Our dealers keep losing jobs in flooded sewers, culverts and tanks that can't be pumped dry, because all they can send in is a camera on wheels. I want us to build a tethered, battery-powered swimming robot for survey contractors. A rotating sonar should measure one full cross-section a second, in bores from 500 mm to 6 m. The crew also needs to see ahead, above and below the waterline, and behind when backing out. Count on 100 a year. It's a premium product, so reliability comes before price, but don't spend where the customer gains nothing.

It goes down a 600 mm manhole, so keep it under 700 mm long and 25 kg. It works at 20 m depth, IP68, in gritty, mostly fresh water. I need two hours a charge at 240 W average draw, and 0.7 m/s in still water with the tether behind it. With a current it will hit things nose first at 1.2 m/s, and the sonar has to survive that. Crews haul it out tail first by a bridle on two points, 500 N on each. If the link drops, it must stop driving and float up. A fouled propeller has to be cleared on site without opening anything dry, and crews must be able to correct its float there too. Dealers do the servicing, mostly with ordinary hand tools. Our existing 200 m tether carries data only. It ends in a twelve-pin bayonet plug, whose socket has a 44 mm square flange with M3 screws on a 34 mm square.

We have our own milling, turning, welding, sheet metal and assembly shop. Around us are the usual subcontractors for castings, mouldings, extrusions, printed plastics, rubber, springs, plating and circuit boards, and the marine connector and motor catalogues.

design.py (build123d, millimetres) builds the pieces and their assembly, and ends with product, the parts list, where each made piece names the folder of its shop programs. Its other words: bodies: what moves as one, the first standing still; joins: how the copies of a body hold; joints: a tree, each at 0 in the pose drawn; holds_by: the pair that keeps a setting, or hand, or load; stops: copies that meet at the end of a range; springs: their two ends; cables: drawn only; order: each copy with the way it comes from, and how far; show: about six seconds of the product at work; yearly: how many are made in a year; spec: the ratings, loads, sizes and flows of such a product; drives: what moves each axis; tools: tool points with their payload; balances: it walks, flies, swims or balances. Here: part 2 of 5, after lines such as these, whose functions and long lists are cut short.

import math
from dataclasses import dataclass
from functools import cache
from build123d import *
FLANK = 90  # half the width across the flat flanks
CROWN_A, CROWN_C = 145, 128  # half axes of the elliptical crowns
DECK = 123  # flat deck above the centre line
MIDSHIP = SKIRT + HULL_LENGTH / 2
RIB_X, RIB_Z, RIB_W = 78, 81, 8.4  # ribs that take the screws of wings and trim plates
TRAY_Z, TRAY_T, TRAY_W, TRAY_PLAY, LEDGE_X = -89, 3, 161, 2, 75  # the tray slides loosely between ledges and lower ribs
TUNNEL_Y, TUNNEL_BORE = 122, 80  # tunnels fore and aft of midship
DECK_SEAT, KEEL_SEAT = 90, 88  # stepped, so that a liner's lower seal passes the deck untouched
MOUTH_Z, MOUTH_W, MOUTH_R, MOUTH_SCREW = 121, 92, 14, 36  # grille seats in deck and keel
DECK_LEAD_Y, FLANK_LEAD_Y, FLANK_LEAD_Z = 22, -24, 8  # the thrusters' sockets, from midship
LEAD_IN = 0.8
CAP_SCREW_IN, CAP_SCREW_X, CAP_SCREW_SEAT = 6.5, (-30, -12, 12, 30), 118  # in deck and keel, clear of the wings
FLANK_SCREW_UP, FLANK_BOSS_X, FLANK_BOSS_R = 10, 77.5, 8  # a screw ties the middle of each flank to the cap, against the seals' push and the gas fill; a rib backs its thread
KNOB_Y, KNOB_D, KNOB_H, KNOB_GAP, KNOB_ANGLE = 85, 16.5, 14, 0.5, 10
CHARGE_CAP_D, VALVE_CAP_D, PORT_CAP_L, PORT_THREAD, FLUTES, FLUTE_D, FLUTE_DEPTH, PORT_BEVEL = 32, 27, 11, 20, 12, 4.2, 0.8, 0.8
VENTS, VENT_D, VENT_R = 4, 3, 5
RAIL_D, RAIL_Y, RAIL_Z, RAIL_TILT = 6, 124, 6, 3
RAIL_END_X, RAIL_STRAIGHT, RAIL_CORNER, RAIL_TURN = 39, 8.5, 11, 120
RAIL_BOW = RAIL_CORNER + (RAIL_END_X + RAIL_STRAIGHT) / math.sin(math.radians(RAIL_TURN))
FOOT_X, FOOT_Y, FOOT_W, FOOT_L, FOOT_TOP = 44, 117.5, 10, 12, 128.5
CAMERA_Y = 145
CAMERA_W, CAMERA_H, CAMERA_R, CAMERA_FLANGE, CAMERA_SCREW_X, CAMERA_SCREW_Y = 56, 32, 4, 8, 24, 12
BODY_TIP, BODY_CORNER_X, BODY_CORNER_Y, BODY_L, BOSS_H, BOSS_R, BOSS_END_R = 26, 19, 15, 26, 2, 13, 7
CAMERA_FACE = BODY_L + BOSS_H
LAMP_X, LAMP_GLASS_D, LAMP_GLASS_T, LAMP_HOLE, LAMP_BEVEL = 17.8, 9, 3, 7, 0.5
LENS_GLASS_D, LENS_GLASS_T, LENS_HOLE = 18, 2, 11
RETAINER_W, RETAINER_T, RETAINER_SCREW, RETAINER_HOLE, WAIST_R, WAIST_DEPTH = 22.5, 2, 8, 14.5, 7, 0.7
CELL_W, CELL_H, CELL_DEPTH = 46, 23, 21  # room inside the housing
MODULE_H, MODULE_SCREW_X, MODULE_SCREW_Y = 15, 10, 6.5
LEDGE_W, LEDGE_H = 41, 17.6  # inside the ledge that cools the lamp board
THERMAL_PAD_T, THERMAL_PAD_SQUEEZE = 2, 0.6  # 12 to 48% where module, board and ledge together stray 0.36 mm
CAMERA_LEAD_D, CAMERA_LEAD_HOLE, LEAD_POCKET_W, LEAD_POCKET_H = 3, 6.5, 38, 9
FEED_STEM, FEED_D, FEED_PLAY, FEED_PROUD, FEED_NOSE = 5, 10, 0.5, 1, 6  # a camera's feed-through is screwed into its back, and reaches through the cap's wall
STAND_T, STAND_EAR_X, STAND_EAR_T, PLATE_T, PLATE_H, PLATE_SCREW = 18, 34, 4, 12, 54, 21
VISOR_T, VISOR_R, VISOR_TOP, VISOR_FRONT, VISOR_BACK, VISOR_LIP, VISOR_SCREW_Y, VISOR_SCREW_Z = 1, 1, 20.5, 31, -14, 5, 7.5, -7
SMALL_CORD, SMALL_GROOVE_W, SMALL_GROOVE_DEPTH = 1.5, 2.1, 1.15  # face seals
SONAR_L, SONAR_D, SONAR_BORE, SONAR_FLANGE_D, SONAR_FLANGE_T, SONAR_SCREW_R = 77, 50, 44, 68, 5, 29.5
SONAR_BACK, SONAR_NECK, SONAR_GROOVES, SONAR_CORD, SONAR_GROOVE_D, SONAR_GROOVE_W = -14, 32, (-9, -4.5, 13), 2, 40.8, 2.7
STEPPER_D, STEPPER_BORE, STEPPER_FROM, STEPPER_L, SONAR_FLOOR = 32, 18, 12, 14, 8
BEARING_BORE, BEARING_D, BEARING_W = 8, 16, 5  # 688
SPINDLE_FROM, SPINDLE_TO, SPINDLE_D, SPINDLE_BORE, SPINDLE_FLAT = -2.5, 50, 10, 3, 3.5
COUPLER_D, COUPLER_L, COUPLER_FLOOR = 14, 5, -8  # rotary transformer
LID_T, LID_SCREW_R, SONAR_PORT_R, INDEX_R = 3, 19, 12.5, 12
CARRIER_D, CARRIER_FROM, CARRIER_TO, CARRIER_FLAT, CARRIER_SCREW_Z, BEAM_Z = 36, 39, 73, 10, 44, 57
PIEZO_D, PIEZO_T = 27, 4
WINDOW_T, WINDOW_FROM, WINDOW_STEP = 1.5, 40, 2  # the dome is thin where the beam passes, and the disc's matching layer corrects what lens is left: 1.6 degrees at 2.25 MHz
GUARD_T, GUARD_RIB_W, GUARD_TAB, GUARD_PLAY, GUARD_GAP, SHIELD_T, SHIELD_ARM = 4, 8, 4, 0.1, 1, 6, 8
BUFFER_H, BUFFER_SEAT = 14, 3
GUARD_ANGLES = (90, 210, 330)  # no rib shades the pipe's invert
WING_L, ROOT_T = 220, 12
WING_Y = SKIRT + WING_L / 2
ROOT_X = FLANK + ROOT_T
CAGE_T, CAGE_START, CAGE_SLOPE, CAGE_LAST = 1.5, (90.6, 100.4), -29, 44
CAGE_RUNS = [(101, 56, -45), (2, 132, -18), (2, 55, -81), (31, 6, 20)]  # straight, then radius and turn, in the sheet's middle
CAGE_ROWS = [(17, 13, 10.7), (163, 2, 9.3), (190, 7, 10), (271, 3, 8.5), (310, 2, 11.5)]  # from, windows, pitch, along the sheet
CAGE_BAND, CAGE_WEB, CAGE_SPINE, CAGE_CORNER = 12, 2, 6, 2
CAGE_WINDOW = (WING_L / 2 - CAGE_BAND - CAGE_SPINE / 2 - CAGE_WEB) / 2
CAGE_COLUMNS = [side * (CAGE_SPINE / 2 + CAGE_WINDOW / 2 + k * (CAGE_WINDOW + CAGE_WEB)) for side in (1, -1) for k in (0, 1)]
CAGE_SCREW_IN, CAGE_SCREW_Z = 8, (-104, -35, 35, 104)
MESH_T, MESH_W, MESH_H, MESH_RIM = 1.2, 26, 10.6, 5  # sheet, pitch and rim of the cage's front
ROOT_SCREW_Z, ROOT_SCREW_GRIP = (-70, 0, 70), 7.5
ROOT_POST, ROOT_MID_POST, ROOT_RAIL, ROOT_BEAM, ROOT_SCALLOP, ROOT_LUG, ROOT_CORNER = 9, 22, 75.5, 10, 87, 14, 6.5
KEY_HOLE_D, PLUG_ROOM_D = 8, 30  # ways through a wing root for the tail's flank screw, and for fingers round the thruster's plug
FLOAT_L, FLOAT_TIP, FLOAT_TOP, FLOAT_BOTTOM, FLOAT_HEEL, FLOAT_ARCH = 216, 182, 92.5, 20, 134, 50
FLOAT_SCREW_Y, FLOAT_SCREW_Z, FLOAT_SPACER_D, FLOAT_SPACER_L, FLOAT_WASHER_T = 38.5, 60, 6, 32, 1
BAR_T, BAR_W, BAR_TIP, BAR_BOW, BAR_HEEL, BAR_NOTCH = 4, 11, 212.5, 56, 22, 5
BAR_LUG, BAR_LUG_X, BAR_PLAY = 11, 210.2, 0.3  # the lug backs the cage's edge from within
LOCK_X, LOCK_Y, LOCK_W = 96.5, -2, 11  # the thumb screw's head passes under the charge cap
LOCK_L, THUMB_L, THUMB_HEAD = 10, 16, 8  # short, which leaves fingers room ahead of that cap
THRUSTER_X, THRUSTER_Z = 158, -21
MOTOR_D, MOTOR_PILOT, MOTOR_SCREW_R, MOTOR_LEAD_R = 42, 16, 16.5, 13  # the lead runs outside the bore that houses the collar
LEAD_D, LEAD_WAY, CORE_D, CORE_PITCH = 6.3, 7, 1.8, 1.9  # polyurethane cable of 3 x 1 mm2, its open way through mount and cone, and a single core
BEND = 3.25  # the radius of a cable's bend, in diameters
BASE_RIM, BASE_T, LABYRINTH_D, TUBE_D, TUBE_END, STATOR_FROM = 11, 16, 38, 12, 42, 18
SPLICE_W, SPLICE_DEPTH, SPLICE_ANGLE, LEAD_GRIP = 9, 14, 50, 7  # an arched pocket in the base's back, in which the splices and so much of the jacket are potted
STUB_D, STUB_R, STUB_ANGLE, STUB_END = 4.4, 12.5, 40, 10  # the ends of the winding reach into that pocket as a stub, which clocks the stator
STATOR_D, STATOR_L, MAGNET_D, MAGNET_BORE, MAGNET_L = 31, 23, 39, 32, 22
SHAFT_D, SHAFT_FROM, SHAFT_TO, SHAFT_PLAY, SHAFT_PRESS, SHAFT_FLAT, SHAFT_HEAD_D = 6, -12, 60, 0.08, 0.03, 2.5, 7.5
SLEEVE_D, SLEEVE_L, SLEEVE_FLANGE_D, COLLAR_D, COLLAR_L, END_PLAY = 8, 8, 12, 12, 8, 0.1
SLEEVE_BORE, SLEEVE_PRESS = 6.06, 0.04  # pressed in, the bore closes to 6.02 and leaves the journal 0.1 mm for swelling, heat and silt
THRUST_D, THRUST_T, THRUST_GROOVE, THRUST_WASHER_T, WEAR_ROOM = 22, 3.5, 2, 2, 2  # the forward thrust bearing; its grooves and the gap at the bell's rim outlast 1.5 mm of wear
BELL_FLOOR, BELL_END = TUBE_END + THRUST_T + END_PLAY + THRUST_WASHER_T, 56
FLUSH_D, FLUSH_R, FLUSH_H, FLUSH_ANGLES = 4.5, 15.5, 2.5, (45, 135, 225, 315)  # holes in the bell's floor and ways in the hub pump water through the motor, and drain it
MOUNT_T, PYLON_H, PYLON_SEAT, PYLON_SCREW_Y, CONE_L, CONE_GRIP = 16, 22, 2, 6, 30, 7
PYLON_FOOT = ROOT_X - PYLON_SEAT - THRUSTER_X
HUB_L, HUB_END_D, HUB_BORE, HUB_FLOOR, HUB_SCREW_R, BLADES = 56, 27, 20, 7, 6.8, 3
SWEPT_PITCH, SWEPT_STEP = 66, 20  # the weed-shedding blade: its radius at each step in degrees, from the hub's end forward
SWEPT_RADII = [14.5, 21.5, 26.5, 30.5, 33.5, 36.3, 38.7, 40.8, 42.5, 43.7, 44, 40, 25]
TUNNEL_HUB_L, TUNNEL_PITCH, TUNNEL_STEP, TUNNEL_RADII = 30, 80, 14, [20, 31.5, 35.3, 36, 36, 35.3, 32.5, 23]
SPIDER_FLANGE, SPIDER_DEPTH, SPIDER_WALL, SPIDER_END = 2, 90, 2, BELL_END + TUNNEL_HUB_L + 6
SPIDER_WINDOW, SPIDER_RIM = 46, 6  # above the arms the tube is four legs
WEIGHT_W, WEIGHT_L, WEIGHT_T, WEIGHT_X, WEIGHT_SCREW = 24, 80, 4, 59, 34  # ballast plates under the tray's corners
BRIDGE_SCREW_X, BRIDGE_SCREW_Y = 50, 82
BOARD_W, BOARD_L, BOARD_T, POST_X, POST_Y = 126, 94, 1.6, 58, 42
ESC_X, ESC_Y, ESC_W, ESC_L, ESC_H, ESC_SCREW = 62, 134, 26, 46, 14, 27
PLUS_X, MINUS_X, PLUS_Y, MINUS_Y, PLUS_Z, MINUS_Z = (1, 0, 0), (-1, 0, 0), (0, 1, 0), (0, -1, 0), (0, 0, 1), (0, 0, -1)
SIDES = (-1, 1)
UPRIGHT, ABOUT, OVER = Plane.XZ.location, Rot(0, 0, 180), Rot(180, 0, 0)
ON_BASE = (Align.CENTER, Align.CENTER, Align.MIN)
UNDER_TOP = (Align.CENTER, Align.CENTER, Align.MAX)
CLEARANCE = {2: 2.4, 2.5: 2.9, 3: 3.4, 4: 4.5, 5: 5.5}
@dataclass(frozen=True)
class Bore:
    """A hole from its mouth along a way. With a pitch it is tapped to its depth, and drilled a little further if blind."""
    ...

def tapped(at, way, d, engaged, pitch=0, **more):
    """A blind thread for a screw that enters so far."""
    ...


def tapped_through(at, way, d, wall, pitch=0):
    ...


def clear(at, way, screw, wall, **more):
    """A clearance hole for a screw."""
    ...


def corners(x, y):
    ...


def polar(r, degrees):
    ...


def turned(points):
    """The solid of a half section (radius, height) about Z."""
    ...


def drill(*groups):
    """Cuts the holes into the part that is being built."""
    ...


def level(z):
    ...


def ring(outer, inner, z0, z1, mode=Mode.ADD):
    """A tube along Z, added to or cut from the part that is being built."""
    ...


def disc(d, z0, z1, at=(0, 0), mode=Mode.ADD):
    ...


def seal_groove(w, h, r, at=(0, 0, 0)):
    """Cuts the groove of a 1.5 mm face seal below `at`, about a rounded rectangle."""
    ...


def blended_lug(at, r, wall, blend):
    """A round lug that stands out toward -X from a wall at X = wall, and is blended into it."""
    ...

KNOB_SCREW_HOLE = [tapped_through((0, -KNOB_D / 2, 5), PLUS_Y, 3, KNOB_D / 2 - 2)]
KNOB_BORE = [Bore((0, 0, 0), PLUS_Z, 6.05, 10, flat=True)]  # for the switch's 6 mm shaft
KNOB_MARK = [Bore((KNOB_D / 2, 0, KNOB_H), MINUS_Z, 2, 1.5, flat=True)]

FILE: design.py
def make_power_knob():
    """Its nose points to on or off; a set screw holds it on the switch's flat."""
    with BuildPart() as knob:
        with BuildSketch() as plan:
            Circle(KNOB_D / 2)
            with Locations((KNOB_D / 2, 0)):
                Circle(2.8)
            fillet([v for v in plan.vertices() if abs(v.Y) > 1], 2.2)
        extrude(amount=KNOB_H)
        chamfer(knob.faces().sort_by(Axis.Z)[-1].edges(), 0.5)
        drill(KNOB_BORE, KNOB_MARK)
        drill(KNOB_SCREW_HOLE)
    return knob.part


PORT_CAP_HOLE = [tapped((0, 0, 0), PLUS_Z, PORT_THREAD, 5, 1, flat=True)]
PORT_GROOVE_W, PORT_GROOVE_DEPTH = 1.5, 1.2
VENT_HOLES = [Bore((*polar(VENT_R, 360 * k / VENTS), PORT_CAP_L), MINUS_Z, VENT_D, PORT_CAP_L - PORT_CAP_HOLE[0].drill_depth, through=True) for k in range(VENTS)]


def port_cap(d):
    """A fluted screw cap for an M20 x 1 neck."""
    with BuildPart() as cap:
        disc(d, 0, PORT_CAP_L)
        chamfer(cap.edges().filter_by(GeomType.CIRCLE), PORT_BEVEL)
        ring(d + 1, d - 2 * PORT_GROOVE_DEPTH, (PORT_CAP_L - PORT_GROOVE_W) / 2, (PORT_CAP_L + PORT_GROOVE_W) / 2, Mode.SUBTRACT)
        with PolarLocations(d / 2 + FLUTE_D / 2 - FLUTE_DEPTH, FLUTES):
            Cylinder(FLUTE_D / 2, PORT_CAP_L, align=ON_BASE, mode=Mode.SUBTRACT)
        drill(PORT_CAP_HOLE)
    return cap.part


def make_charge_cap():
    return port_cap(CHARGE_CAP_D)


def make_valve_cap():
    """Only shields the valve: what that lets off leaves by the holes in the cap's end."""
    with BuildPart() as cap:
        add(port_cap(VALVE_CAP_D))
        drill(VENT_HOLES)
    return cap.part


def make_guard_rail():
    """A bow of rod that fends the rear camera off; its ends turn inward into the feet."""
    with BuildPart() as rail:
        with BuildLine() as path:
            end = Line((RAIL_END_X, 0), (RAIL_END_X + RAIL_STRAIGHT, 0))
            corner = JernArc(end @ 1, end % 1, RAIL_CORNER, RAIL_TURN)
            bow = JernArc(corner @ 1, corner % 1, RAIL_BOW, 360 - 2 * RAIL_TURN)
            corner = JernArc(bow @ 1, bow % 1, RAIL_CORNER, RAIL_TURN)
            Line(corner @ 1, (-RAIL_END_X, 0))
        with BuildSketch(Plane.YZ.offset(RAIL_END_X)):
            Circle(RAIL_D / 2)
        sweep(path=path.wire())
    return rail.part


FOOT_HOLES = [clear((0, 0, FOOT_L), MINUS_Z, 4, FOOT_L), Bore((FOOT_W / 2, RAIL_Y - FOOT_Y, RAIL_Z), MINUS_X, RAIL_D + 0.1, FOOT_W, through=True)]


def make_rail_foot():
    with BuildPart() as foot:
        with BuildSketch():
            Circle(FOOT_W / 2)
            Rectangle(FOOT_W, FOOT_TOP - FOOT_Y, align=(Align.CENTER, Align.MIN))
        extrude(amount=FOOT_L)
        fillet(foot.edges().filter_by(Axis.Z).group_by(Axis.Y)[-1], 1.5)
        drill(FOOT_HOLES)
    return foot.part


# ================================================================ cameras
LEDGE_DEPTH = MODULE_H + BOARD_T + THERMAL_PAD_T - THERMAL_PAD_SQUEEZE
HOUSING_FLANGE_HOLES = [tapped((x, y, 0), PLUS_Z, 3, 4.5) for x, y in corners(CAMERA_SCREW_X, CAMERA_SCREW_Y)]
HOUSING_RETAINER_HOLES = [tapped((x, y, CAMERA_FACE), MINUS_Z, 2.5, 4) for x, y in corners(RETAINER_SCREW, RETAINER_SCREW)]
HOUSING_LIGHT_HOLES = [Bore((0, 0, CAMERA_FACE), MINUS_Z, LENS_HOLE, CAMERA_FACE - CELL_DEPTH, through=True, counter=(LENS_GLASS_D + 0.4, LENS_GLASS_T)),
                       *[Bore((side * LAMP_X, 0, CAMERA_FACE), MINUS_Z, LAMP_HOLE, CAMERA_FACE - LEDGE_DEPTH, through=True, counter=(LAMP_GLASS_D + 0.2, LAMP_GLASS_T)) for side in SIDES]]
LENS_SEAL_D, LEAD_SEAL_D = 15, 13.5
CELL_SEAL = (CELL_W + 4, CELL_H + 4, CELL_H / 2 + 2)


def make_camera_housing():
    with BuildPart() as housing:
        with BuildSketch():
            RectangleRounded(CAMERA_W, CAMERA_H, CAMERA_R)
        extrude(amount=CAMERA_FLANGE)
        with BuildSketch(level(CAMERA_FLANGE)):
            with BuildLine():
                for side in SIDES:
                    ThreePointArc((side * BODY_CORNER_X, BODY_CORNER_Y), (side * BODY_TIP, 0), (side * BODY_CORNER_X, -BODY_CORNER_Y))
                    Line((-BODY_CORNER_X, side * BODY_CORNER_Y), (BODY_CORNER_X, side * BODY_CORNER_Y))
            make_face()
        extrude(amount=BODY_L - CAMERA_FLANGE)
        lean = math.degrees(math.acos((BOSS_R - BOSS_END_R) / LAMP_X))
        (x0, y0), (x1, y1) = polar(BOSS_R, lean), polar(BOSS_END_R, lean)
        with BuildSketch(level(BODY_L)):  # lozenge round lens and lamps
            with BuildLine():
                for side in SIDES:
                    ThreePointArc((-x0, side * y0), (0, side * BOSS_R), (x0, side * y0))
                    ThreePointArc((side * (LAMP_X + x1), y1), (side * (LAMP_X + BOSS_END_R), 0), (side * (LAMP_X + x1), -y1))
                for i, j in corners(1, 1):
                    Line((i * x0, j * y0), (i * (LAMP_X + x1), j * y1))
            make_face()
        extrude(amount=BOSS_H)
        for w, h, depth in ((CELL_W, CELL_H, LEDGE_DEPTH), (LEDGE_W, LEDGE_H, CELL_DEPTH)):
            with BuildSketch():
                SlotOverall(w, h)
            extrude(amount=depth, mode=Mode.SUBTRACT)
        drill(HOUSING_FLANGE_HOLES, HOUSING_RETAINER_HOLES, HOUSING_LIGHT_HOLES)
        rims = housing.faces().sort_by(Axis.Z)[-1].inner_wires()
        chamfer([edge for rim in rims for edge in rim.edges() if abs(edge.arc_center.X) > RETAINER_W / 2], LAMP_BEVEL)
        seat = CAMERA_FACE - LENS_GLASS_T
        ring(LENS_SEAL_D + SMALL_GROOVE_W, LENS_SEAL_D - SMALL_GROOVE_W, seat - SMALL_GROOVE_DEPTH, seat, Mode.SUBTRACT)
    return housing.part


RETAINER_HOLES = [Bore((0, 0, RETAINER_T), MINUS_Z, RETAINER_HOLE, RETAINER_T, through=True, sink=RETAINER_HOLE + 1.5),
                  *[clear((x, y, RETAINER_T), MINUS_Z, 2.5, RETAINER_T, sink=4.7) for x, y in corners(RETAINER_SCREW, RETAINER_SCREW)]]


def make_lens_retainer():
    with BuildPart() as retainer:
        with BuildSketch():
            RectangleRounded(RETAINER_W, RETAINER_W, 3)
            with Locations(*[(side * (RETAINER_W / 2 + WAIST_R - WAIST_DEPTH), 0) for side in SIDES]):
                Circle(WAIST_R, mode=Mode.SUBTRACT)
        extrude(amount=RETAINER_T)
        drill(RETAINER_HOLES)
    return retainer.part


MODULE_HOLES = [tapped((side * MODULE_SCREW_X, side * MODULE_SCREW_Y, 0), MINUS_Z, 2, 3.4) for side in SIDES]


def back_holes(thickness, grip):
    return [clear((x, y, -thickness), PLUS_Z, 3, thickness, counter=(6, thickness - grip)) for x, y in corners(CAMERA_SCREW_X, CAMERA_SCREW_Y)]


def camera_back(depth):
    """What closes a housing: the groove of its seal, and a pocket for the leads."""
    seal_groove(*CELL_SEAL)
    with BuildSketch() as pocket:
        SlotOverall(LEAD_POCKET_W, LEAD_POCKET_H)
    extrude(pocket.sketch, -depth, mode=Mode.SUBTRACT)


STAND_Y, STAND_GRIP, STAND_POCKET = DECK - CAMERA_Y, 11.5, 13.5
STAND_FEED_HOLE = tapped((0, STAND_Y, -STAND_T / 2), PLUS_Y, 8, FEED_STEM, 1)
STAND_PASSAGE = [Bore(STAND_FEED_HOLE.at, PLUS_Y, CAMERA_LEAD_HOLE, -STAND_Y - 2, through=True)]
STAND_VISOR_HOLES = [tapped((side * CAMERA_W / 2, VISOR_SCREW_Y, VISOR_SCREW_Z), (-side, 0, 0), 3, 5) for side in SIDES]
STAND_HOLES = (back_holes(STAND_T, STAND_GRIP), MODULE_HOLES, STAND_VISOR_HOLES,
               [clear((side * STAND_EAR_X, STAND_Y, -STAND_T / 2), PLUS_Y, 4, STAND_EAR_T) for side in SIDES], [STAND_FEED_HOLE])


def make_camera_stand():
    """Closes a camera's back, stands on the deck, and carries the feed-through in its foot."""
    with BuildPart() as stand:
        with BuildSketch() as front:
            with Locations((0, STAND_Y)):
                Rectangle(CAMERA_W, CAMERA_H / 2 - STAND_Y, align=(Align.CENTER, Align.MIN))
                Rectangle(2 * STAND_EAR_X + 9, STAND_EAR_T, align=(Align.CENTER, Align.MIN))
            fillet(front.vertices().group_by(Axis.Y)[-1], CAMERA_R)
            fillet([v for v in front.vertices().group_by(Axis.Y)[1] if abs(v.X) < STAND_EAR_X], 2.2)
        extrude(amount=-STAND_T)
        camera_back(STAND_POCKET)
        with Locations(Plane((0, STAND_Y, -STAND_T / 2), z_dir=PLUS_Y)):
            ring(LEAD_SEAL_D + SMALL_GROOVE_W, LEAD_SEAL_D - SMALL_GROOVE_W, 0, SMALL_GROOVE_DEPTH, Mode.SUBTRACT)
        drill(*STAND_HOLES)
        drill(STAND_PASSAGE)
    return stand.part


PLATE_GRIP, PLATE_BACK_GRIP, PLATE_POCKET = 7, 7.5, 7
PLATE_FEED_HOLE = tapped_through((0, 0, -PLATE_T), PLUS_Z, 8, PLATE_T - PLATE_POCKET, 1)
PLATE_HOLES = (back_holes(PLATE_T, PLATE_BACK_GRIP), MODULE_HOLES, [PLATE_FEED_HOLE],
               [clear((x, y, 0), MINUS_Z, 4, PLATE_T, counter=(7.5, PLATE_T - PLATE_GRIP)) for x, y in corners(PLATE_SCREW, PLATE_SCREW)])


def make_camera_plate():
    """Closes the underwater camera's back, carries its feed-through, and seats it in the nose's band."""
    with BuildPart() as plate:
        with BuildSketch():
            RectangleRounded(CAMERA_W + 2, PLATE_H, CAMERA_R)
        extrude(amount=-PLATE_T)
        camera_back(PLATE_POCKET)
        ring(LEAD_SEAL_D + SMALL_GROOVE_W, LEAD_SEAL_D - SMALL_GROOVE_W, -PLATE_T, SMALL_GROOVE_DEPTH - PLATE_T, Mode.SUBTRACT)
        drill(*PLATE_HOLES)
    return plate.part


def bent_strip(t, r, *points):
    """The section of sheet of thickness t whose middle follows the points, with bends of inside radius r."""
    with BuildLine() as middle:
        FilletPolyline(*points, radius=r + t / 2)
    return Face(Wire(middle.wire().offset_2d(t / 2, side=Side.LEFT, closed=False).edges()
                     + middle.wire().offset_2d(t / 2, side=Side.RIGHT, closed=False).edges() + square_ends(middle.wire(), t)))


def square_ends(path, t):
    return [Edge.make_line(path @ u + (path % u).cross(Vector(PLUS_Z)) * t / 2, path @ u - (path % u).cross(Vector(PLUS_Z)) * t / 2) for u in (0, 1)]


VISOR_X, VISOR_HEEL = CAMERA_W / 2 + VISOR_T, VISOR_SCREW_Y - 5
VISOR_CHEEK = [(VISOR_TOP, VISOR_BACK), (VISOR_TOP, VISOR_FRONT - 3), (VISOR_TOP - 5, VISOR_FRONT - 3),  # height, and place along the sight
               (VISOR_HEEL, VISOR_SCREW_Z + 7), (VISOR_HEEL, VISOR_BACK)]
VISOR_LIP_W = CAMERA_W - 2 * VISOR_R


def make_visor():
    """Keeps drips off the lens; a screw each side clamps its cheeks to the stand."""
    x, y = VISOR_X - VISOR_T / 2, VISOR_TOP - VISOR_T / 2
    with BuildPart() as visor:
        extrude(bent_strip(VISOR_T, VISOR_R, (-x, 0), (-x, y), (x, y), (x, 0)), 2 * VISOR_FRONT, both=True)
        with BuildSketch(Plane.YZ):
            Polygon(*VISOR_CHEEK, align=None)
            with Locations((VISOR_SCREW_Y, VISOR_SCREW_Z)):
                Circle(CLEARANCE[3] / 2, mode=Mode.SUBTRACT)
        extrude(amount=VISOR_X, both=True, mode=Mode.INTERSECT)
        z = VISOR_FRONT - VISOR_T / 2
        extrude(Plane.YZ * bent_strip(VISOR_T, VISOR_R, (y, 0), (y, z), (VISOR_TOP - VISOR_LIP, z)), VISOR_LIP_W / 2, both=True)
    return visor.part


# ================================================================ wings
@cache
def cage_path():
    """The middle of the cage's sheet, from the upper root round to the lower."""
    with BuildLine() as path:
        at, way = Vector(CAGE_START), Vector(polar(1, CAGE_SLOPE))
        for straight, radius, turn in CAGE_RUNS:
            line = Line(at, at + way * straight)
            arc = JernArc(line @ 1, way, radius, turn)
            at, way = arc @ 1, arc % 1
        Line(at, at + way * CAGE_LAST)
    return path.wire()


def on_cage(along, z=0, inward=0):
    """The plane that touches the sheet so far along it: X along the path, Z outward."""
    u = along / cage_path().length
    way = cage_path() % u
    out = Vector(-way.Y, way.X, 0)
    return Plane(cage_path() @ u + Vector(0, 0, z) - out * inward, way, out)


def cage_side(offset):
    """The path moved outward by so much."""
    edges, along = [], 0
    for length, bent in [step for straight, radius, turn in CAGE_RUNS for step in ((straight, False), (radius * math.radians(abs(turn)), True))] + [(CAGE_LAST, False)]:
        a, m, b = (on_cage(along + f * length, inward=-offset).origin for f in (0, 0.5, 1))
        edges.append(Edge.make_three_point_arc(a, m, b) if bent else Edge.make_line(a, b))
        along += length
    return Wire(edges)


CAGE_LENGTH = sum(straight + radius * math.radians(abs(turn)) for straight, radius, turn in CAGE_RUNS) + CAGE_LAST
CAGE_WINDOWS = [(start + k * pitch + (pitch - CAGE_WEB) / 2, pitch - CAGE_WEB) for start, count, pitch in CAGE_ROWS for k in range(count)]
CAGE_SCREWS = [(along, z) for along in (CAGE_SCREW_IN, CAGE_LENGTH - CAGE_SCREW_IN) for z in CAGE_SCREW_Z]
CAGE_NOTCH_AT = 184.2  # along the sheet, level with the thruster's axis


def make_cage():
    """Perforated sheet rolled round thruster and float; a notch in its aft edge takes the guard bar's tip. It has one in each edge, to fit either side."""
    with BuildPart() as cage:
        extrude(Face(Wire(cage_side(CAGE_T / 2).edges() + cage_side(-CAGE_T / 2).edges() + square_ends(cage_path(), CAGE_T))), WING_L / 2, both=True)
        with BuildSketch(*[on_cage(along) for along, _ in CAGE_SCREWS[:: len(CAGE_SCREW_Z)]]):
            with Locations(*[(0, z) for z in CAGE_SCREW_Z]):
                Circle(CLEARANCE[3] / 2)
        with BuildSketch(on_cage(CAGE_NOTCH_AT)):
            with Locations((0, WING_L / 2), (0, -WING_L / 2)):
                Rectangle(BAR_T + 2 * BAR_PLAY, 2 * (BAR_NOTCH + BAR_PLAY))
        for along, width in CAGE_WINDOWS:
            with BuildSketch(on_cage(along)):
                with Locations(*[(0, z) for z in CAGE_COLUMNS]):
                    RectangleRounded(width, CAGE_WINDOW, CAGE_CORNER)
        extrude(amount=2 * CAGE_T, both=True, mode=Mode.SUBTRACT)
    return cage.part


def inside_cage(offset, x):
    """All that lies within the cage's path moved by offset, outboard of x."""
    side = cage_side(offset)
    a, b = side @ 0 - side % 0 * 20, side @ 1 + side % 1 * 20
    with BuildSketch() as inside:
        add(Face(Wire(side.edges() + Wire.make_polygon([side @ 1, b, a, side @ 0], close=False).edges())))
        with Locations((x, 0)):
            Rectangle(2 * BAR_TIP, 3 * CROWN_C, align=(Align.MIN, Align.CENTER), mode=Mode.INTERSECT)
    return inside.sketch

def make_cage_front():
    """A flat mesh, welded over the cage's forward end."""
    with BuildPart() as front:
        with BuildSketch(mode=Mode.PRIVATE) as cells:
            add(inside_cage(-MESH_RIM, ROOT_X + MESH_RIM))
            with Locations(*[(0, k * MESH_H + 2) for k in range(-10, 10)]):
                Rectangle(2 * BAR_TIP, CAGE_WEB, mode=Mode.SUBTRACT)
            with Locations(*[(ROOT_X + MESH_RIM + k * MESH_W, 0) for k in (1, 2, 3)]):
                Rectangle(CAGE_WEB, 2 * CROWN_C, mode=Mode.SUBTRACT)
        with BuildSketch():
            add(inside_cage(CAGE_T / 2, ROOT_X + 0.5))
            add([cell for cell in cells.faces() if cell.area > 50], mode=Mode.SUBTRACT)
        extrude(amount=MESH_T)
    return front.part


ROOT_HULL_HOLES = [clear((ROOT_X, up * RIB_Z, z), MINUS_X, 4, ROOT_T, counter=(8, ROOT_T - ROOT_SCREW_GRIP)) for up in SIDES for z in ROOT_SCREW_Z]
ROOT_PYLON_HOLES = [clear((FLANK, THRUSTER_Z + side * PYLON_SCREW_Y, 0), PLUS_X, 4, ROOT_T - PYLON_SEAT, counter=(8, 4.5)) for side in SIDES]
ROOT_FLOAT_HOLES = [tapped((ROOT_X, FLOAT_SCREW_Y, side * FLOAT_SCREW_Z), MINUS_X, 4, 7) for side in SIDES]
ROOT_LOCK_HOLES = [tapped_through((LOCK_X, LOCK_Y, end * WING_L / 2), (0, 0, -end), 4, ROOT_POST) for end in SIDES]
ROOT_CAGE_HOLES = [tapped(tuple((face := on_cage(along, z, CAGE_T / 2)).origin), tuple(-face.z_dir), 3, 4.5) for along, z in CAGE_SCREWS]
ROOT_KEY_HOLES = [Bore((FLANK, FLANK_SCREW_UP, end * (WING_L / 2 - CAP_SCREW_IN)), PLUS_X, KEY_HOLE_D, ROOT_T, through=True, flat=True) for end in SIDES]
ROOT_HOLES = (ROOT_KEY_HOLES, ROOT_HULL_HOLES, ROOT_PYLON_HOLES, ROOT_FLOAT_HOLES, ROOT_LOCK_HOLES, ROOT_CAGE_HOLES)


def root_lug():
    """Widens an end post round the flank screw. X is up and Y along the wing."""
    return Rot(0, 0, 90) * blended_lug((WING_L / 2 - CAP_SCREW_IN, -FLANK_SCREW_UP), ROOT_LUG / 2, WING_L / 2 - ROOT_POST, ROOT_CORNER)


def make_wing_root():
    """The frame on the flank that carries cage, float and thruster; it fits either side."""
    with BuildPart() as root:
        with BuildSketch():
            add(inside_cage(-CAGE_T / 2, FLANK))
            Rectangle(2 * ROOT_X, 3 * CROWN_C, mode=Mode.INTERSECT)
        extrude(amount=WING_L / 2, both=True)
        with BuildSketch(Plane.YZ.offset(FLANK)):  # windows
            near, far, lug = ROOT_MID_POST / 2, WING_L / 2 - ROOT_POST, ROOT_SCREW_Z[-1]
            for reach, z0, z1 in ((ROOT_RAIL, near, far), (ROOT_SCALLOP, near, lug - ROOT_LUG / 2), (ROOT_SCALLOP, lug + ROOT_LUG / 2, far)):
                for low, high in ((-reach, FLOAT_SCREW_Y - ROOT_BEAM / 2), (FLOAT_SCREW_Y + ROOT_BEAM / 2, reach)):
                    with Locations(*[((low + high) / 2, end * (z0 + z1) / 2) for end in SIDES]):
                        RectangleRounded(high - low, z1 - z0, ROOT_CORNER)
            add([root_lug(), OVER * root_lug()], mode=Mode.SUBTRACT)
        extrude(amount=ROOT_T, mode=Mode.SUBTRACT)
        with BuildSketch(Plane.YZ.offset(ROOT_X)):  # seat of the pylon
            with Locations((THRUSTER_Z, 0)):
                RectangleRounded(PYLON_H + 9, MOUNT_T + 0.2, 4.2)
        extrude(amount=-PYLON_SEAT, mode=Mode.SUBTRACT)
        drill(*ROOT_HOLES)
    return root.part


ROOT_FLOAT_W, ROOT_FLOAT_H = WING_L / 2 - ROOT_POST - ROOT_MID_POST / 2, ROOT_RAIL + FLOAT_SCREW_Y - ROOT_BEAM / 2


def make_root_float():
    """Fills a wing root's large aft window, and lifts the heavier tail. X is up and Y along the wing."""
    with BuildPart() as pad:
        with BuildSketch():
            with Locations((-ROOT_RAIL, ROOT_MID_POST / 2)):
                RectangleRounded(ROOT_FLOAT_H, ROOT_FLOAT_W, ROOT_CORNER, align=Align.MIN)
            add(root_lug(), mode=Mode.SUBTRACT)
        extrude(amount=ROOT_T / 2, both=True)
    return pad.part


PLUG_ROOM = (FLANK_LEAD_Z, MIDSHIP + FLANK_LEAD_Y - WING_Y)


def make_fore_root_float():
    """Fills the large forward window, round the thruster's plug."""
    with BuildPart() as pad:
        add(make_root_float())
        disc(PLUG_ROOM_D, -ROOT_T / 2, ROOT_T / 2, PLUG_ROOM, Mode.SUBTRACT)
    return pad.part


FLOAT_HOLES = [Bore((FLOAT_TIP, FLOAT_SCREW_Y, side * FLOAT_SCREW_Z), MINUS_X, FLOAT_SPACER_D + 0.2, FLOAT_TIP - ROOT_X, through=True,
                    counter=(13, FLOAT_TIP - ROOT_X - FLOAT_SPACER_L)) for side in SIDES]


def make_float():
    """Buoyancy high in the wing, arched over the propeller; its screws clamp through steel spacers."""
    with BuildPart() as block:
        with BuildSketch() as section:
            drop = (FLOAT_TIP - ROOT_X) * math.tan(math.radians(CAGE_SLOPE))
            Polygon((ROOT_X, FLOAT_BOTTOM), (FLOAT_TIP, FLOAT_BOTTOM), (FLOAT_TIP, FLOAT_TOP + drop), (ROOT_X, FLOAT_TOP), align=None)
            with BuildLine():
                arch = ThreePointArc((FLOAT_HEEL, FLOAT_BOTTOM), (THRUSTER_X, THRUSTER_Z + FLOAT_ARCH), (FLOAT_TIP, FLOAT_BOTTOM + 5))
                Polyline(arch @ 1, (FLOAT_TIP, FLOAT_BOTTOM), arch @ 0)
            make_face(mode=Mode.SUBTRACT)
            fillet(section.vertices().group_by(Axis.X)[-1], 2)
        extrude(amount=FLOAT_L / 2, both=True)
        drill(FLOAT_HOLES)
    return block.part


def make_guard_bar():
    """Bows aft across the propeller. In its own frame X is outboard and Y aft of the wing's edge."""
    x0, x1, inner = LOCK_X - LOCK_W / 2, LOCK_X + LOCK_W / 2, BAR_TIP - BAR_W
    with BuildPart() as bar:
        with BuildSketch():
            with BuildLine():
                Polyline((x0, BAR_HEEL), (x0, 0), (x1, 0), (x1, BAR_HEEL))
                for x, top, tip in ((x0, BAR_BOW, (BAR_TIP, 0)), (x1, BAR_BOW - BAR_W, (inner, -BAR_NOTCH))):
                    heel = JernArc((x, BAR_HEEL), PLUS_Y, top - BAR_HEEL, -90)
                    TangentArc(heel @ 1, tip, tangent=PLUS_X)
                Polyline((BAR_TIP, 0), (BAR_TIP, -BAR_NOTCH), (BAR_LUG_X, -BAR_NOTCH), (BAR_LUG_X, 3 - BAR_LUG), (BAR_LUG_X - 1.5, -BAR_LUG), (inner + 2, -BAR_LUG), (inner, -BAR_NOTCH))
            make_face()
        extrude(amount=BAR_T / 2, both=True)
    return bar.part


LOCK_HOLE = [clear((0, 0, LOCK_L), MINUS_Z, 4, LOCK_L)]


def make_lock_block():
    """Welded on the guard bar; one thumb screw frees both, to clear the propeller."""
    with BuildPart() as block:
        with BuildSketch():
            Circle(LOCK_W / 2)
            Rectangle(LOCK_W, LOCK_Y - THRUSTER_Z - BAR_T / 2, align=(Align.CENTER, Align.MAX))
        extrude(amount=LOCK_L)
        drill(LOCK_HOLE)
    return block.part


# ================================================================ thrusters
MOUNT_HOLES = [clear((0, side * MOTOR_SCREW_R, 0), MINUS_Z, 3, MOUNT_T) for side in SIDES]
PYLON_FOOT_HOLES = [tapped((PYLON_FOOT, side * PYLON_SCREW_Y, -MOUNT_T / 2), PLUS_X, 4, 8.5) for side in SIDES]


def lead_way(z0, z1):
    """Cuts the open way in which a motor's lead is laid, plug and all."""
    with BuildSketch(level(z0)) as way:
        with Locations((MOTOR_LEAD_R + LEAD_WAY, 0)):
            SlotCenterToCenter(2 * LEAD_WAY, LEAD_WAY)
    extrude(way.sketch, z1 - z0, mode=Mode.SUBTRACT)


def make_pylon():
    with BuildPart() as pylon:
        with BuildSketch() as front:
            Circle(MOTOR_D / 2)
            Rectangle(-PYLON_FOOT, PYLON_H, align=(Align.MAX, Align.CENTER))
            fillet([v for v in front.vertices() if PYLON_FOOT < v.X < 0], 8)
            Circle(MOTOR_PILOT / 2, mode=Mode.SUBTRACT)
        extrude(amount=-MOUNT_T)
        lead_way(-MOUNT_T, 0)
        drill(MOUNT_HOLES, PYLON_FOOT_HOLES)
    return pylon.part


def make_tunnel_spider():
    """Hangs a motor in a tunnel on four arms. Its tube runs on past the propeller, and takes the grit's wear in the liner's place."""
    top = -SPIDER_DEPTH
    with BuildPart() as spider:
        with BuildSketch(level(top)):
            RectangleRounded(MOUTH_W, MOUTH_W, MOUTH_R)
            with Locations(*corners(MOUTH_SCREW, MOUTH_SCREW)):
                Circle(CLEARANCE[4] / 2, mode=Mode.SUBTRACT)
        extrude(amount=-SPIDER_FLANGE)
        disc(TUNNEL_BORE - 0.5, top, SPIDER_END)
        chamfer(spider.faces().sort_by(Axis.Z)[-1].edges(), LEAD_IN)
        disc(TUNNEL_BORE - 0.5 - 2 * SPIDER_WALL, top - SPIDER_FLANGE, SPIDER_END, mode=Mode.SUBTRACT)
        with BuildSketch(Plane.XZ, Plane.YZ):
            with Locations((0, (top - MOUNT_T) / 2)):
                RectangleRounded(SPIDER_WINDOW, SPIDER_DEPTH - MOUNT_T - 2 * SPIDER_RIM, SPIDER_RIM)
        extrude(amount=TUNNEL_BORE / 2, both=True, mode=Mode.SUBTRACT)
        for angle in (45, 135):
            with BuildSketch(Plane.YZ.rotated((0, 0, angle))):
                with Locations((0, -MOUNT_T / 2)):
                    Ellipse(2.2, MOUNT_T / 2 - 0.5)
            extrude(amount=TUNNEL_BORE / 2 - SPIDER_WALL / 2 - 0.5, both=True)
        disc(MOTOR_D, -MOUNT_T, 0)
        disc(MOTOR_PILOT + 0.2, -MOUNT_T, 0, mode=Mode.SUBTRACT)
        lead_way(-MOUNT_T, 0)
        drill(MOUNT_HOLES)
    return spider.part


def make_motor_cone():
    """Fairs the motor's front; its tip lets water in to the bearings."""
    with BuildPart() as cone:
        with BuildSketch(Plane.XZ):
            with BuildLine():
                Polyline((MOTOR_PILOT / 2, -6), (MOTOR_PILOT / 2, 0), (MOTOR_D / 2, 0))
                TangentArc((MOTOR_D / 2, 0), (5, -CONE_L), tangent=MINUS_Y)
                Polyline((5, -CONE_L), (3, -CONE_L), (3, 4 - CONE_L), (MOTOR_PILOT / 2, -6))
            make_face()
        revolve(axis=Axis.Z)
        lead_way(-CONE_L, 0)
        drill([clear((0, side * MOTOR_SCREW_R, -CONE_L), PLUS_Z, 3, CONE_L, counter=(6.2, CONE_L - CONE_GRIP)) for side in SIDES])
    return cone.part


PILOT_L, PILOT_R, TUBE_R = 2, MOTOR_PILOT / 2 - 0.04, TUBE_D / 2 - 0.025
MOTOR_BASE_BORE = Bore((0, 0, TUBE_END), MINUS_Z, SLEEVE_D, TUBE_END + PILOT_L, through=True, reamed=True)
MOTOR_BASE_HOLES = [tapped((0, side * MOTOR_SCREW_R, 0), PLUS_Z, 3, 7) for side in SIDES]
STUB = polar(STUB_R, STUB_ANGLE)
MOTOR_STUB_HOLE = [Bore((*STUB, SPLICE_DEPTH), PLUS_Z, STUB_D + 0.1, BASE_T - SPLICE_DEPTH, through=True)]


def splice_pocket():
    with BuildSketch() as pocket:
        SlotArc(CenterArc((0, 0), MOTOR_LEAD_R, -SPLICE_ANGLE, 2 * SPLICE_ANGLE), SPLICE_W)
    return pocket.sketch


def make_motor_base():
    """Pilot, labyrinth step and the tube that carries stator and bearings. The lead is spliced in the open pocket in its back, so its plug passes through nothing."""
    pilot, tube = PILOT_R, TUBE_R
    with BuildPart() as base:
        add(turned([(0, -PILOT_L), (pilot - 0.4, -PILOT_L), (pilot, 0.4 - PILOT_L), (pilot, 0), (MOTOR_D / 2, 0), (MOTOR_D / 2, BASE_RIM), (LABYRINTH_D / 2, BASE_RIM),
                    (LABYRINTH_D / 2, BASE_T), (tube + 1, BASE_T), (tube + 1, STATOR_FROM), (tube, STATOR_FROM), (tube, TUBE_END - 0.4),
                    (tube - 0.4, TUBE_END), (0, TUBE_END)]))
        extrude(splice_pocket(), SPLICE_DEPTH, dir=PLUS_Z, mode=Mode.SUBTRACT)
        drill([MOTOR_BASE_BORE], MOTOR_BASE_HOLES, MOTOR_STUB_HOLE)
    return base.part


def splice_route(aside):
    """A core's way from the end of the lead's jacket to the stub of the winding; the three lie side by side."""
    lead = Vector(MOTOR_LEAD_R, 0, LEAD_GRIP)
    along = (Vector(*STUB, LEAD_GRIP) - lead).normalized()
    start, rise = lead + along.cross(Vector(PLUS_Z)) * aside, Vector(0, 0, BEND * CORE_D + 0.1)
    run = math.dist(STUB, (MOTOR_LEAD_R, 0)) - math.sqrt(STUB_D**2 / 4 - aside**2)
    return [tuple(point) for point in (start, start + rise, start + rise + along * run)]


def make_lead_potting():
    """Seals the three splices and the jacket's end, and grips the jacket against 270 N; the mount's face shuts it in."""
    with BuildPart() as resin:
        extrude(splice_pocket(), SPLICE_DEPTH, dir=PLUS_Z)
        disc(LEAD_D, 0, LEAD_GRIP, (MOTOR_LEAD_R, 0), Mode.SUBTRACT)
        disc(STUB_D, STUB_END, SPLICE_DEPTH, STUB, Mode.SUBTRACT)
        for aside in (-CORE_PITCH, 0, CORE_PITCH):
            start, corner, end = map(Vector, splice_route(aside))
            with BuildLine() as way:
                FilletPolyline(start, corner, end + (end - corner).normalized(), radius=BEND * CORE_D)
            with BuildSketch(Plane(start)):
                Circle(CORE_D / 2)
            sweep(path=way.wire(), mode=Mode.SUBTRACT)
    return resin.part


BUSH_L = SLEEVE_L - 1


def make_thrust_bush():
    """Carries the shaft's aft journal and the forward thrust: 0.12 MPa at 35 N, on four pads between grooves that water them and pass grit."""
    with BuildPart() as bush:
        ring(SLEEVE_D + SLEEVE_PRESS, SLEEVE_BORE, -BUSH_L, 0)
        chamfer(bush.faces().sort_by(Axis.Z)[0].outer_wire().edges(), 0.4)
        ring(THRUST_D, SLEEVE_BORE, 0, THRUST_T)
        with Locations((0, 0, THRUST_T)):
            for w, h in ((2 * THRUST_D, THRUST_GROOVE), (THRUST_GROOVE, 2 * THRUST_D)):
                Box(w, h, THRUST_GROOVE, align=UNDER_TOP, mode=Mode.SUBTRACT)
    return bush.part


BELL_RIM, MAGNET_TO, BELL_RELIEF_D = BASE_RIM + WEAR_ROOM, STATOR_FROM + (STATOR_L + MAGNET_L) / 2, 36
BELL_BORE = Bore((0, 0, BELL_FLOOR), PLUS_Z, SHAFT_D, BELL_END - BELL_FLOOR, through=True, reamed=True)
BELL_HOLES = [tapped((side * HUB_SCREW_R, 0, BELL_END), MINUS_Z, 3, 5) for side in SIDES]
FLUSH_HOLES = [Bore((*polar(FLUSH_R, angle), BELL_END), MINUS_Z, FLUSH_D, BELL_END - BELL_FLOOR, through=True) for angle in FLUSH_ANGLES]


def make_rotor_bell():
    """Carries the magnet ring, and on its floor the thrust washer."""
    with BuildPart() as bell:
        add(turned([(0, BELL_END), (MOTOR_D / 2, BELL_END), (MOTOR_D / 2, BELL_RIM), (MAGNET_D / 2 + 0.4, BELL_RIM), (MAGNET_D / 2, BELL_RIM + 0.4),
                    (MAGNET_D / 2, MAGNET_TO), (BELL_RELIEF_D / 2, MAGNET_TO), (BELL_RELIEF_D / 2, BELL_FLOOR), (0, BELL_FLOOR)]))
        drill([BELL_BORE], BELL_HOLES, FLUSH_HOLES)
    return bell.part


COLLAR_Z = -PILOT_L - 1 - END_PLAY - COLLAR_L / 2
SHAFT_FLAT_L = 6


def make_motor_shaft():
    """Pressed into the bell up to its head, which takes the pull in reverse and centres the propeller."""
    with BuildPart() as shaft:
        disc(SHAFT_D - SHAFT_PLAY, SHAFT_FROM, BELL_FLOOR)
        disc(SHAFT_D + SHAFT_PRESS, BELL_FLOOR, BELL_END)
        disc(SHAFT_HEAD_D, BELL_END, SHAFT_TO)
        ends = shaft.faces().sort_by(Axis.Z)
        chamfer(ends[0].edges() + ends[-1].edges(), 0.4)
        with Locations((-SHAFT_FLAT, 0, COLLAR_Z)):
            Box(2, SHAFT_D, SHAFT_FLAT_L, align=(Align.MAX, Align.CENTER, Align.CENTER), mode=Mode.SUBTRACT)
    return shaft.part


def propeller(length, pitch, step, radii, hand):
    """Three helical blades on a hollow hub, which seats on the bell and is centred by the shaft's head."""
    with BuildPart(mode=Mode.PRIVATE) as blade:
        for k, radius in enumerate(radii):
            z, fat = length - 3.5 - pitch * k * step / 360, 0.65 if k in (0, len(radii) - 1) else 1
            root, tip = 2.2 * fat, 0.8 * fat
            with BuildSketch(Plane.XZ.rotated((0, 0, -hand * k * step))):
                Polygon((HUB_BORE / 2 + 1, z - root), (radius, z - tip), (radius, z + tip), (HUB_BORE / 2 + 1, z + root), align=None)
        loft()
    with BuildPart() as screw:
        Cone(MOTOR_D / 2, HUB_END_D / 2, length, align=ON_BASE)
        with PolarLocations(0, BLADES):
            add(blade.part)
        disc(HUB_BORE, HUB_FLOOR, length, mode=Mode.SUBTRACT)
        disc(SHAFT_HEAD_D + 0.3, 0, SHAFT_TO - BELL_END + 0.5, mode=Mode.SUBTRACT)
        with BuildSketch():
            with Locations(*[Rot(0, 0, angle) * Pos(FLUSH_R + FLUSH_D, 0) for angle in FLUSH_ANGLES]):
                SlotCenterToCenter(2 * FLUSH_D, FLUSH_D)
        extrude(amount=FLUSH_H, mode=Mode.SUBTRACT)
        drill([clear((side * HUB_SCREW_R, 0, 0), PLUS_Z, 3, HUB_FLOOR) for side in SIDES])
    return screw.part


def make_port_propeller():
    return propeller(HUB_L, SWEPT_PITCH, SWEPT_STEP, SWEPT_RADII, -1)


def make_starboard_propeller():
    return propeller(HUB_L, SWEPT_PITCH, SWEPT_STEP, SWEPT_RADII, 1)


def make_aft_propeller():
    return propeller(TUNNEL_HUB_L, TUNNEL_PITCH, TUNNEL_STEP, TUNNEL_RADII, -1)


def make_fore_propeller():
    return propeller(TUNNEL_HUB_L, TUNNEL_PITCH, TUNNEL_STEP, TUNNEL_RADII, 1)


# ================================================================ sonar head
SONAR_SEAT_Z, LID_FROM, LID_TO = SONAR_FLOOR - BEARING_W, SONAR_NECK - BEARING_W, SONAR_NECK + LID_T
SONAR_RELIEF_D, COUPLER_ROOM_D, SONAR_SPIGOT_R = 30, 14.5, SONAR_BORE / 2 - 0.04
SONAR_SCREWS = [polar(SONAR_SCREW_R, 45 + 90 * k) for k in range(4)]
SONAR_FLANGE_HOLES = [clear((*at, 0), PLUS_Z, 4, SONAR_FLANGE_T) for at in SONAR_SCREWS]
SONAR_DOME_HOLES = [tapped_through((side * SONAR_SCREW_R, 0, SONAR_FLANGE_T), MINUS_Z, 3, SONAR_FLANGE_T) for side in SIDES]
SONAR_LID_HOLES = [tapped((*polar(LID_SCREW_R, 90 + 120 * k), SONAR_NECK), MINUS_Z, 2.5, 5) for k in range(3)]
SONAR_ECHO_PORT = tapped_through((0, 0, SONAR_BACK), PLUS_Z, 8, COUPLER_FLOOR - SONAR_BACK, 1)
SONAR_PORTS = [tapped((SONAR_PORT_R, 0, SONAR_BACK), PLUS_Z, 8, 5, 1), *[tapped((*polar(SONAR_PORT_R, angle), SONAR_BACK), PLUS_Z, 5, 6) for angle in (120, 240)]]  # leads, oil, air
SONAR_PASSAGES = [Bore(port.at, PLUS_Z, 3.5, SONAR_FLOOR - SONAR_BACK, through=True) for port in SONAR_PORTS]


def make_sonar_body():
    """Its spigot seals in the nose, its neck in the dome; inside are the seats of stepper, bearing and transformer."""
    r = SONAR_SPIGOT_R
    with BuildPart() as body:
        add(turned([(0, SONAR_BACK), (r - LEAD_IN, SONAR_BACK), (r, SONAR_BACK + LEAD_IN), (r, 0), (SONAR_FLANGE_D / 2, 0), (SONAR_FLANGE_D / 2, SONAR_FLANGE_T),
                    (r, SONAR_FLANGE_T), (r, SONAR_NECK - 0.5), (r - 0.5, SONAR_NECK), (STEPPER_D / 2 + 0.4, SONAR_NECK), (STEPPER_D / 2, SONAR_NECK - 0.4),
                    (STEPPER_D / 2, STEPPER_FROM), (SONAR_RELIEF_D / 2, STEPPER_FROM), (SONAR_RELIEF_D / 2, SONAR_FLOOR), (BEARING_D / 2 + 0.3, SONAR_FLOOR),
                    (BEARING_D / 2, SONAR_FLOOR - 0.3), (BEARING_D / 2, SONAR_SEAT_Z), (COUPLER_ROOM_D / 2, SONAR_SEAT_Z), (COUPLER_ROOM_D / 2, COUPLER_FLOOR), (0, COUPLER_FLOOR)]))
        for z in SONAR_GROOVES:
            ring(SONAR_BORE, SONAR_GROOVE_D, z - SONAR_GROOVE_W / 2, z + SONAR_GROOVE_W / 2, Mode.SUBTRACT)
        drill(SONAR_FLANGE_HOLES, SONAR_DOME_HOLES, SONAR_LID_HOLES, [SONAR_ECHO_PORT], SONAR_PORTS)
        drill(SONAR_PASSAGES)
    return body.part


LID_HOLES = [*[clear((*hole.at[:2], LID_TO), MINUS_Z, 2.5, LID_T) for hole in SONAR_LID_HOLES],
             *[Bore((*polar(INDEX_R, angle), LID_TO), MINUS_Z, 3, LID_TO - LID_FROM, through=True) for angle in (0, 135, 180, 225, 270, 315)]]
LID_BORE, LID_PILOT_R, LID_R = 13.5, STEPPER_D / 2 - 0.015, SONAR_BORE / 2 - 0.3
LID_SEAT = SONAR_NECK + 0.15  # leaves the bearings their end play


def make_sonar_lid():
    """Carries the front bearing and the index switch; one hole passes its lead, and five pass oil and air."""
    pilot, rim = LID_PILOT_R, LID_R
    with BuildPart() as lid:
        add(turned([(LID_BORE / 2, LID_TO), (rim, LID_TO), (rim, SONAR_NECK), (pilot, SONAR_NECK), (pilot, LID_FROM + 0.4), (pilot - 0.4, LID_FROM),
                    (BEARING_D / 2 + 0.3, LID_FROM), (BEARING_D / 2, LID_FROM + 0.3), (BEARING_D / 2, LID_SEAT), (LID_BORE / 2, LID_SEAT)]))
        drill(LID_HOLES)
    return lid.part


SPINDLE_SEAT_R, SPINDLE_SLIP_R, SPINDLE_R = BEARING_BORE / 2 + 0.004, BEARING_BORE / 2 - 0.02, SPINDLE_D / 2 - 0.02
SPINDLE_PROFILE = [(SPINDLE_SLIP_R - 0.3, SPINDLE_FROM), (SPINDLE_SLIP_R, SPINDLE_FROM + 0.3), (SPINDLE_SLIP_R, SONAR_SEAT_Z - 0.5), (SPINDLE_SEAT_R, SONAR_SEAT_Z),
                   (SPINDLE_SEAT_R, SONAR_FLOOR), (SPINDLE_R, SONAR_FLOOR), (SPINDLE_R, LID_FROM), (SPINDLE_SEAT_R, LID_FROM), (SPINDLE_SEAT_R, SONAR_NECK),
                   (SPINDLE_SLIP_R, SONAR_NECK + 0.5), (SPINDLE_SLIP_R, SPINDLE_TO - 0.3), (SPINDLE_SLIP_R - 0.3, SPINDLE_TO)]
SPINDLE_HOLE = Bore((0, 0, SPINDLE_TO), MINUS_Z, SPINDLE_BORE, SPINDLE_TO - SPINDLE_FROM, through=True)
SPINDLE_LEAD_HOLE = Bore((-BEARING_BORE / 2, 0, 0), PLUS_X, 2, BEARING_BORE / 2, through=True)


def make_sonar_spindle():
    """Hollow for the transducer's lead; the bearings are pressed up to its shoulders."""
    with BuildPart() as spindle:
        add(turned([(0, SPINDLE_FROM), *SPINDLE_PROFILE, (0, SPINDLE_TO)]))
        with Locations((-SPINDLE_FLAT, 0, CARRIER_SCREW_Z)):
            Box(2, BEARING_BORE, SHAFT_FLAT_L, align=(Align.MAX, Align.CENTER, Align.CENTER), mode=Mode.SUBTRACT)
        drill([SPINDLE_HOLE])
        drill([SPINDLE_LEAD_HOLE])
    return spindle.part


CARRIER_BACK = 6 - CARRIER_D / 2
CARRIER_BORES = [Bore((0, 0, CARRIER_FROM), PLUS_Z, BEARING_BORE, SPINDLE_TO - CARRIER_FROM, flat=True),
                 Bore((0, 0, CARRIER_FROM), PLUS_Z, 4, BEAM_Z + 2 - CARRIER_FROM)]
CARRIER_HOLES = [Bore((0, INDEX_R, CARRIER_FROM), PLUS_Z, 3.1, 2, flat=True),
                 tapped_through((CARRIER_BACK, 0, CARRIER_SCREW_Z), PLUS_X, 3, CARRIER_D / 2 - 8),
                 Bore((CARRIER_FLAT - PIEZO_T, 0, BEAM_Z), MINUS_X, 4, CARRIER_FLAT - PIEZO_T, through=True)]


def make_transducer_carrier():
    """Holds the piezo disc so that it looks outward, the index magnet, and on its back the cushion that gives as the oil warms."""
    with BuildPart() as carrier:
        disc(CARRIER_D, CARRIER_FROM, CARRIER_TO)
        for x, align in ((CARRIER_FLAT, Align.MIN), (CARRIER_BACK, Align.MAX)):
            with Locations((x, 0, CARRIER_FROM)):
                Box(CARRIER_D, CARRIER_D, CARRIER_TO, align=(align, Align.CENTER, Align.MIN), mode=Mode.SUBTRACT)
        with Locations(Plane((CARRIER_FLAT, 0, BEAM_Z), z_dir=MINUS_X)):
            disc(PIEZO_D + 0.2, 0, PIEZO_T, mode=Mode.SUBTRACT)
        drill(CARRIER_BORES[:1], CARRIER_HOLES)
        drill(CARRIER_BORES[1:])
    return carrier.part


DOME_FLANGE_T, DOME_FLOOR, DOME_R, WINDOW_R = 4, SONAR_L - 3, 2.5, SONAR_BORE / 2 + WINDOW_T
DOME_FLANGE_TO = SONAR_FLANGE_T + DOME_FLANGE_T
DOME_HOLES = [*[clear((*at, SONAR_FLANGE_T), PLUS_Z, 4, DOME_FLANGE_T) for at in SONAR_SCREWS],
              *[clear(hole.at, PLUS_Z, 3, DOME_FLANGE_T) for hole in SONAR_DOME_HOLES]]


def make_sonar_dome():
    """The acoustic window."""
    r = SONAR_BORE / 2
    with BuildPart() as dome:
        add(turned([(r + LEAD_IN, SONAR_FLANGE_T), (SONAR_FLANGE_D / 2, SONAR_FLANGE_T), (SONAR_FLANGE_D / 2, DOME_FLANGE_TO), (SONAR_D / 2, DOME_FLANGE_TO),
                    (SONAR_D / 2, WINDOW_FROM - WINDOW_STEP), (WINDOW_R, WINDOW_FROM), (WINDOW_R, SONAR_L), (0, SONAR_L), (0, DOME_FLOOR), (r, DOME_FLOOR),
                    (r, SONAR_FLANGE_T + LEAD_IN)]))
        fillet(dome.faces().sort_by(Axis.Z)[-1].edges(), DOME_R)
        drill(DOME_HOLES)
    return dome.part


def make_sonar_oil():
    inner, top = CARRIER_D / 2 + 0.5, CARRIER_TO + 0.5
    with BuildPart() as oil:
        add(turned([(inner, CARRIER_FROM), (SONAR_BORE / 2, CARRIER_FROM), (SONAR_BORE / 2, DOME_FLOOR), (0, DOME_FLOOR), (0, top), (inner, top)]))
    return oil.part


GUARD_R, GUARD_FROM, SHIELD_Z = SONAR_FLANGE_D / 2, DOME_FLANGE_TO + GUARD_T, SONAR_L + GUARD_GAP
GUARD_NOTCHES = [Rot(0, 0, angle) * Pos(GUARD_R - GUARD_PLAY, 0) for angle in GUARD_ANGLES]
GUARD_RING_HOLES = [Bore((*hole.at[:2], GUARD_FROM), MINUS_Z, hole.d, GUARD_T, through=True) for hole in DOME_HOLES]


def make_guard_ring():
    """The foot of the sonar's guard; it spreads the screws' load over the dome's flange."""
    with BuildPart() as foot:
        with BuildSketch(level(DOME_FLANGE_TO)):
            Circle(GUARD_R)
            Circle(SONAR_D / 2 + 0.3, mode=Mode.SUBTRACT)
            with Locations(*GUARD_NOTCHES):
                Rectangle(2 * GUARD_TAB, GUARD_T + 2 * GUARD_PLAY, mode=Mode.SUBTRACT)
        extrude(amount=GUARD_T)
        drill(GUARD_RING_HOLES)
    return foot.part


def make_guard_rib():
    """Stands edge-on to the beam. In its own frame X is outward from the sonar's axis and Y along it."""
    with BuildPart() as rib:
        with BuildSketch():
            for width, low, high in ((GUARD_RIB_W, GUARD_FROM, SHIELD_Z), (GUARD_TAB, DOME_FLANGE_TO + 0.2, SHIELD_Z + SHIELD_T)):
                with Locations((GUARD_R, low)):
                    Rectangle(width, high - low, align=(Align.MAX, Align.MIN))
        extrude(amount=GUARD_T / 2, both=True)
    return rib.part


SHIELD_HOLE = [tapped_through((0, 0, SHIELD_Z + SHIELD_T), MINUS_Z, 4, SHIELD_T)]


def make_guard_shield():
    """Carries the rubber buffer, and leads a blow past the dome into the ribs, sinking 0.15 mm at most. Its arms lie on the ribs' shoulders, centred by their tabs."""
    with BuildPart() as shield:
        with BuildSketch(level(SHIELD_Z)) as plan:
            Circle(SONAR_D / 2)
            with Locations(*[Rot(0, 0, angle) for angle in GUARD_ANGLES]):
                Rectangle(GUARD_R - GUARD_TAB - GUARD_PLAY, SHIELD_ARM, align=(Align.MIN, Align.CENTER))
            fillet(plan.vertices().filter_by(lambda v: abs(v.Y) > 0.1 and math.hypot(v.X, v.Y) < SONAR_D / 2 + 0.1), 2)
        extrude(amount=SHIELD_T)
        drill(SHIELD_HOLE)
    return shield.part


def make_guard_buffer():
    """The robot's bumper. It takes up 21 J, the robot and its added water at 1.2 m/s, in 7 mm and with 9 kN."""
    with BuildPart() as buffer:
        disc(SONAR_D, 0, BUFFER_H)
        fillet(buffer.faces().sort_by(Axis.Z)[-1].edges(), 2)
        drill([clear((0, 0, BUFFER_H), MINUS_Z, 4, BUFFER_H, counter=(10, BUFFER_H - BUFFER_SEAT))])
    return buffer.part


# ================================================================ chassis and boards
LINER_ROOM_D = KEEL_SEAT + 5
BRIDGE_SCREWS, POSTS = corners(BRIDGE_SCREW_X, BRIDGE_SCREW_Y), corners(POST_X, POST_Y)
ESC_PLACES = corners(ESC_X, ESC_Y)
TRAY_HOLES = [tapped_through((x, y + end * ESC_SCREW, TRAY_T), MINUS_Z, 3, TRAY_T) for x, y in ESC_PLACES for end in SIDES]
TRAY_WEIGHT_HOLES = [tapped_through((x, y + end * WEIGHT_SCREW, TRAY_T), MINUS_Z, 4, TRAY_T) for x, y in corners(WEIGHT_X, ESC_Y) for end in SIDES]
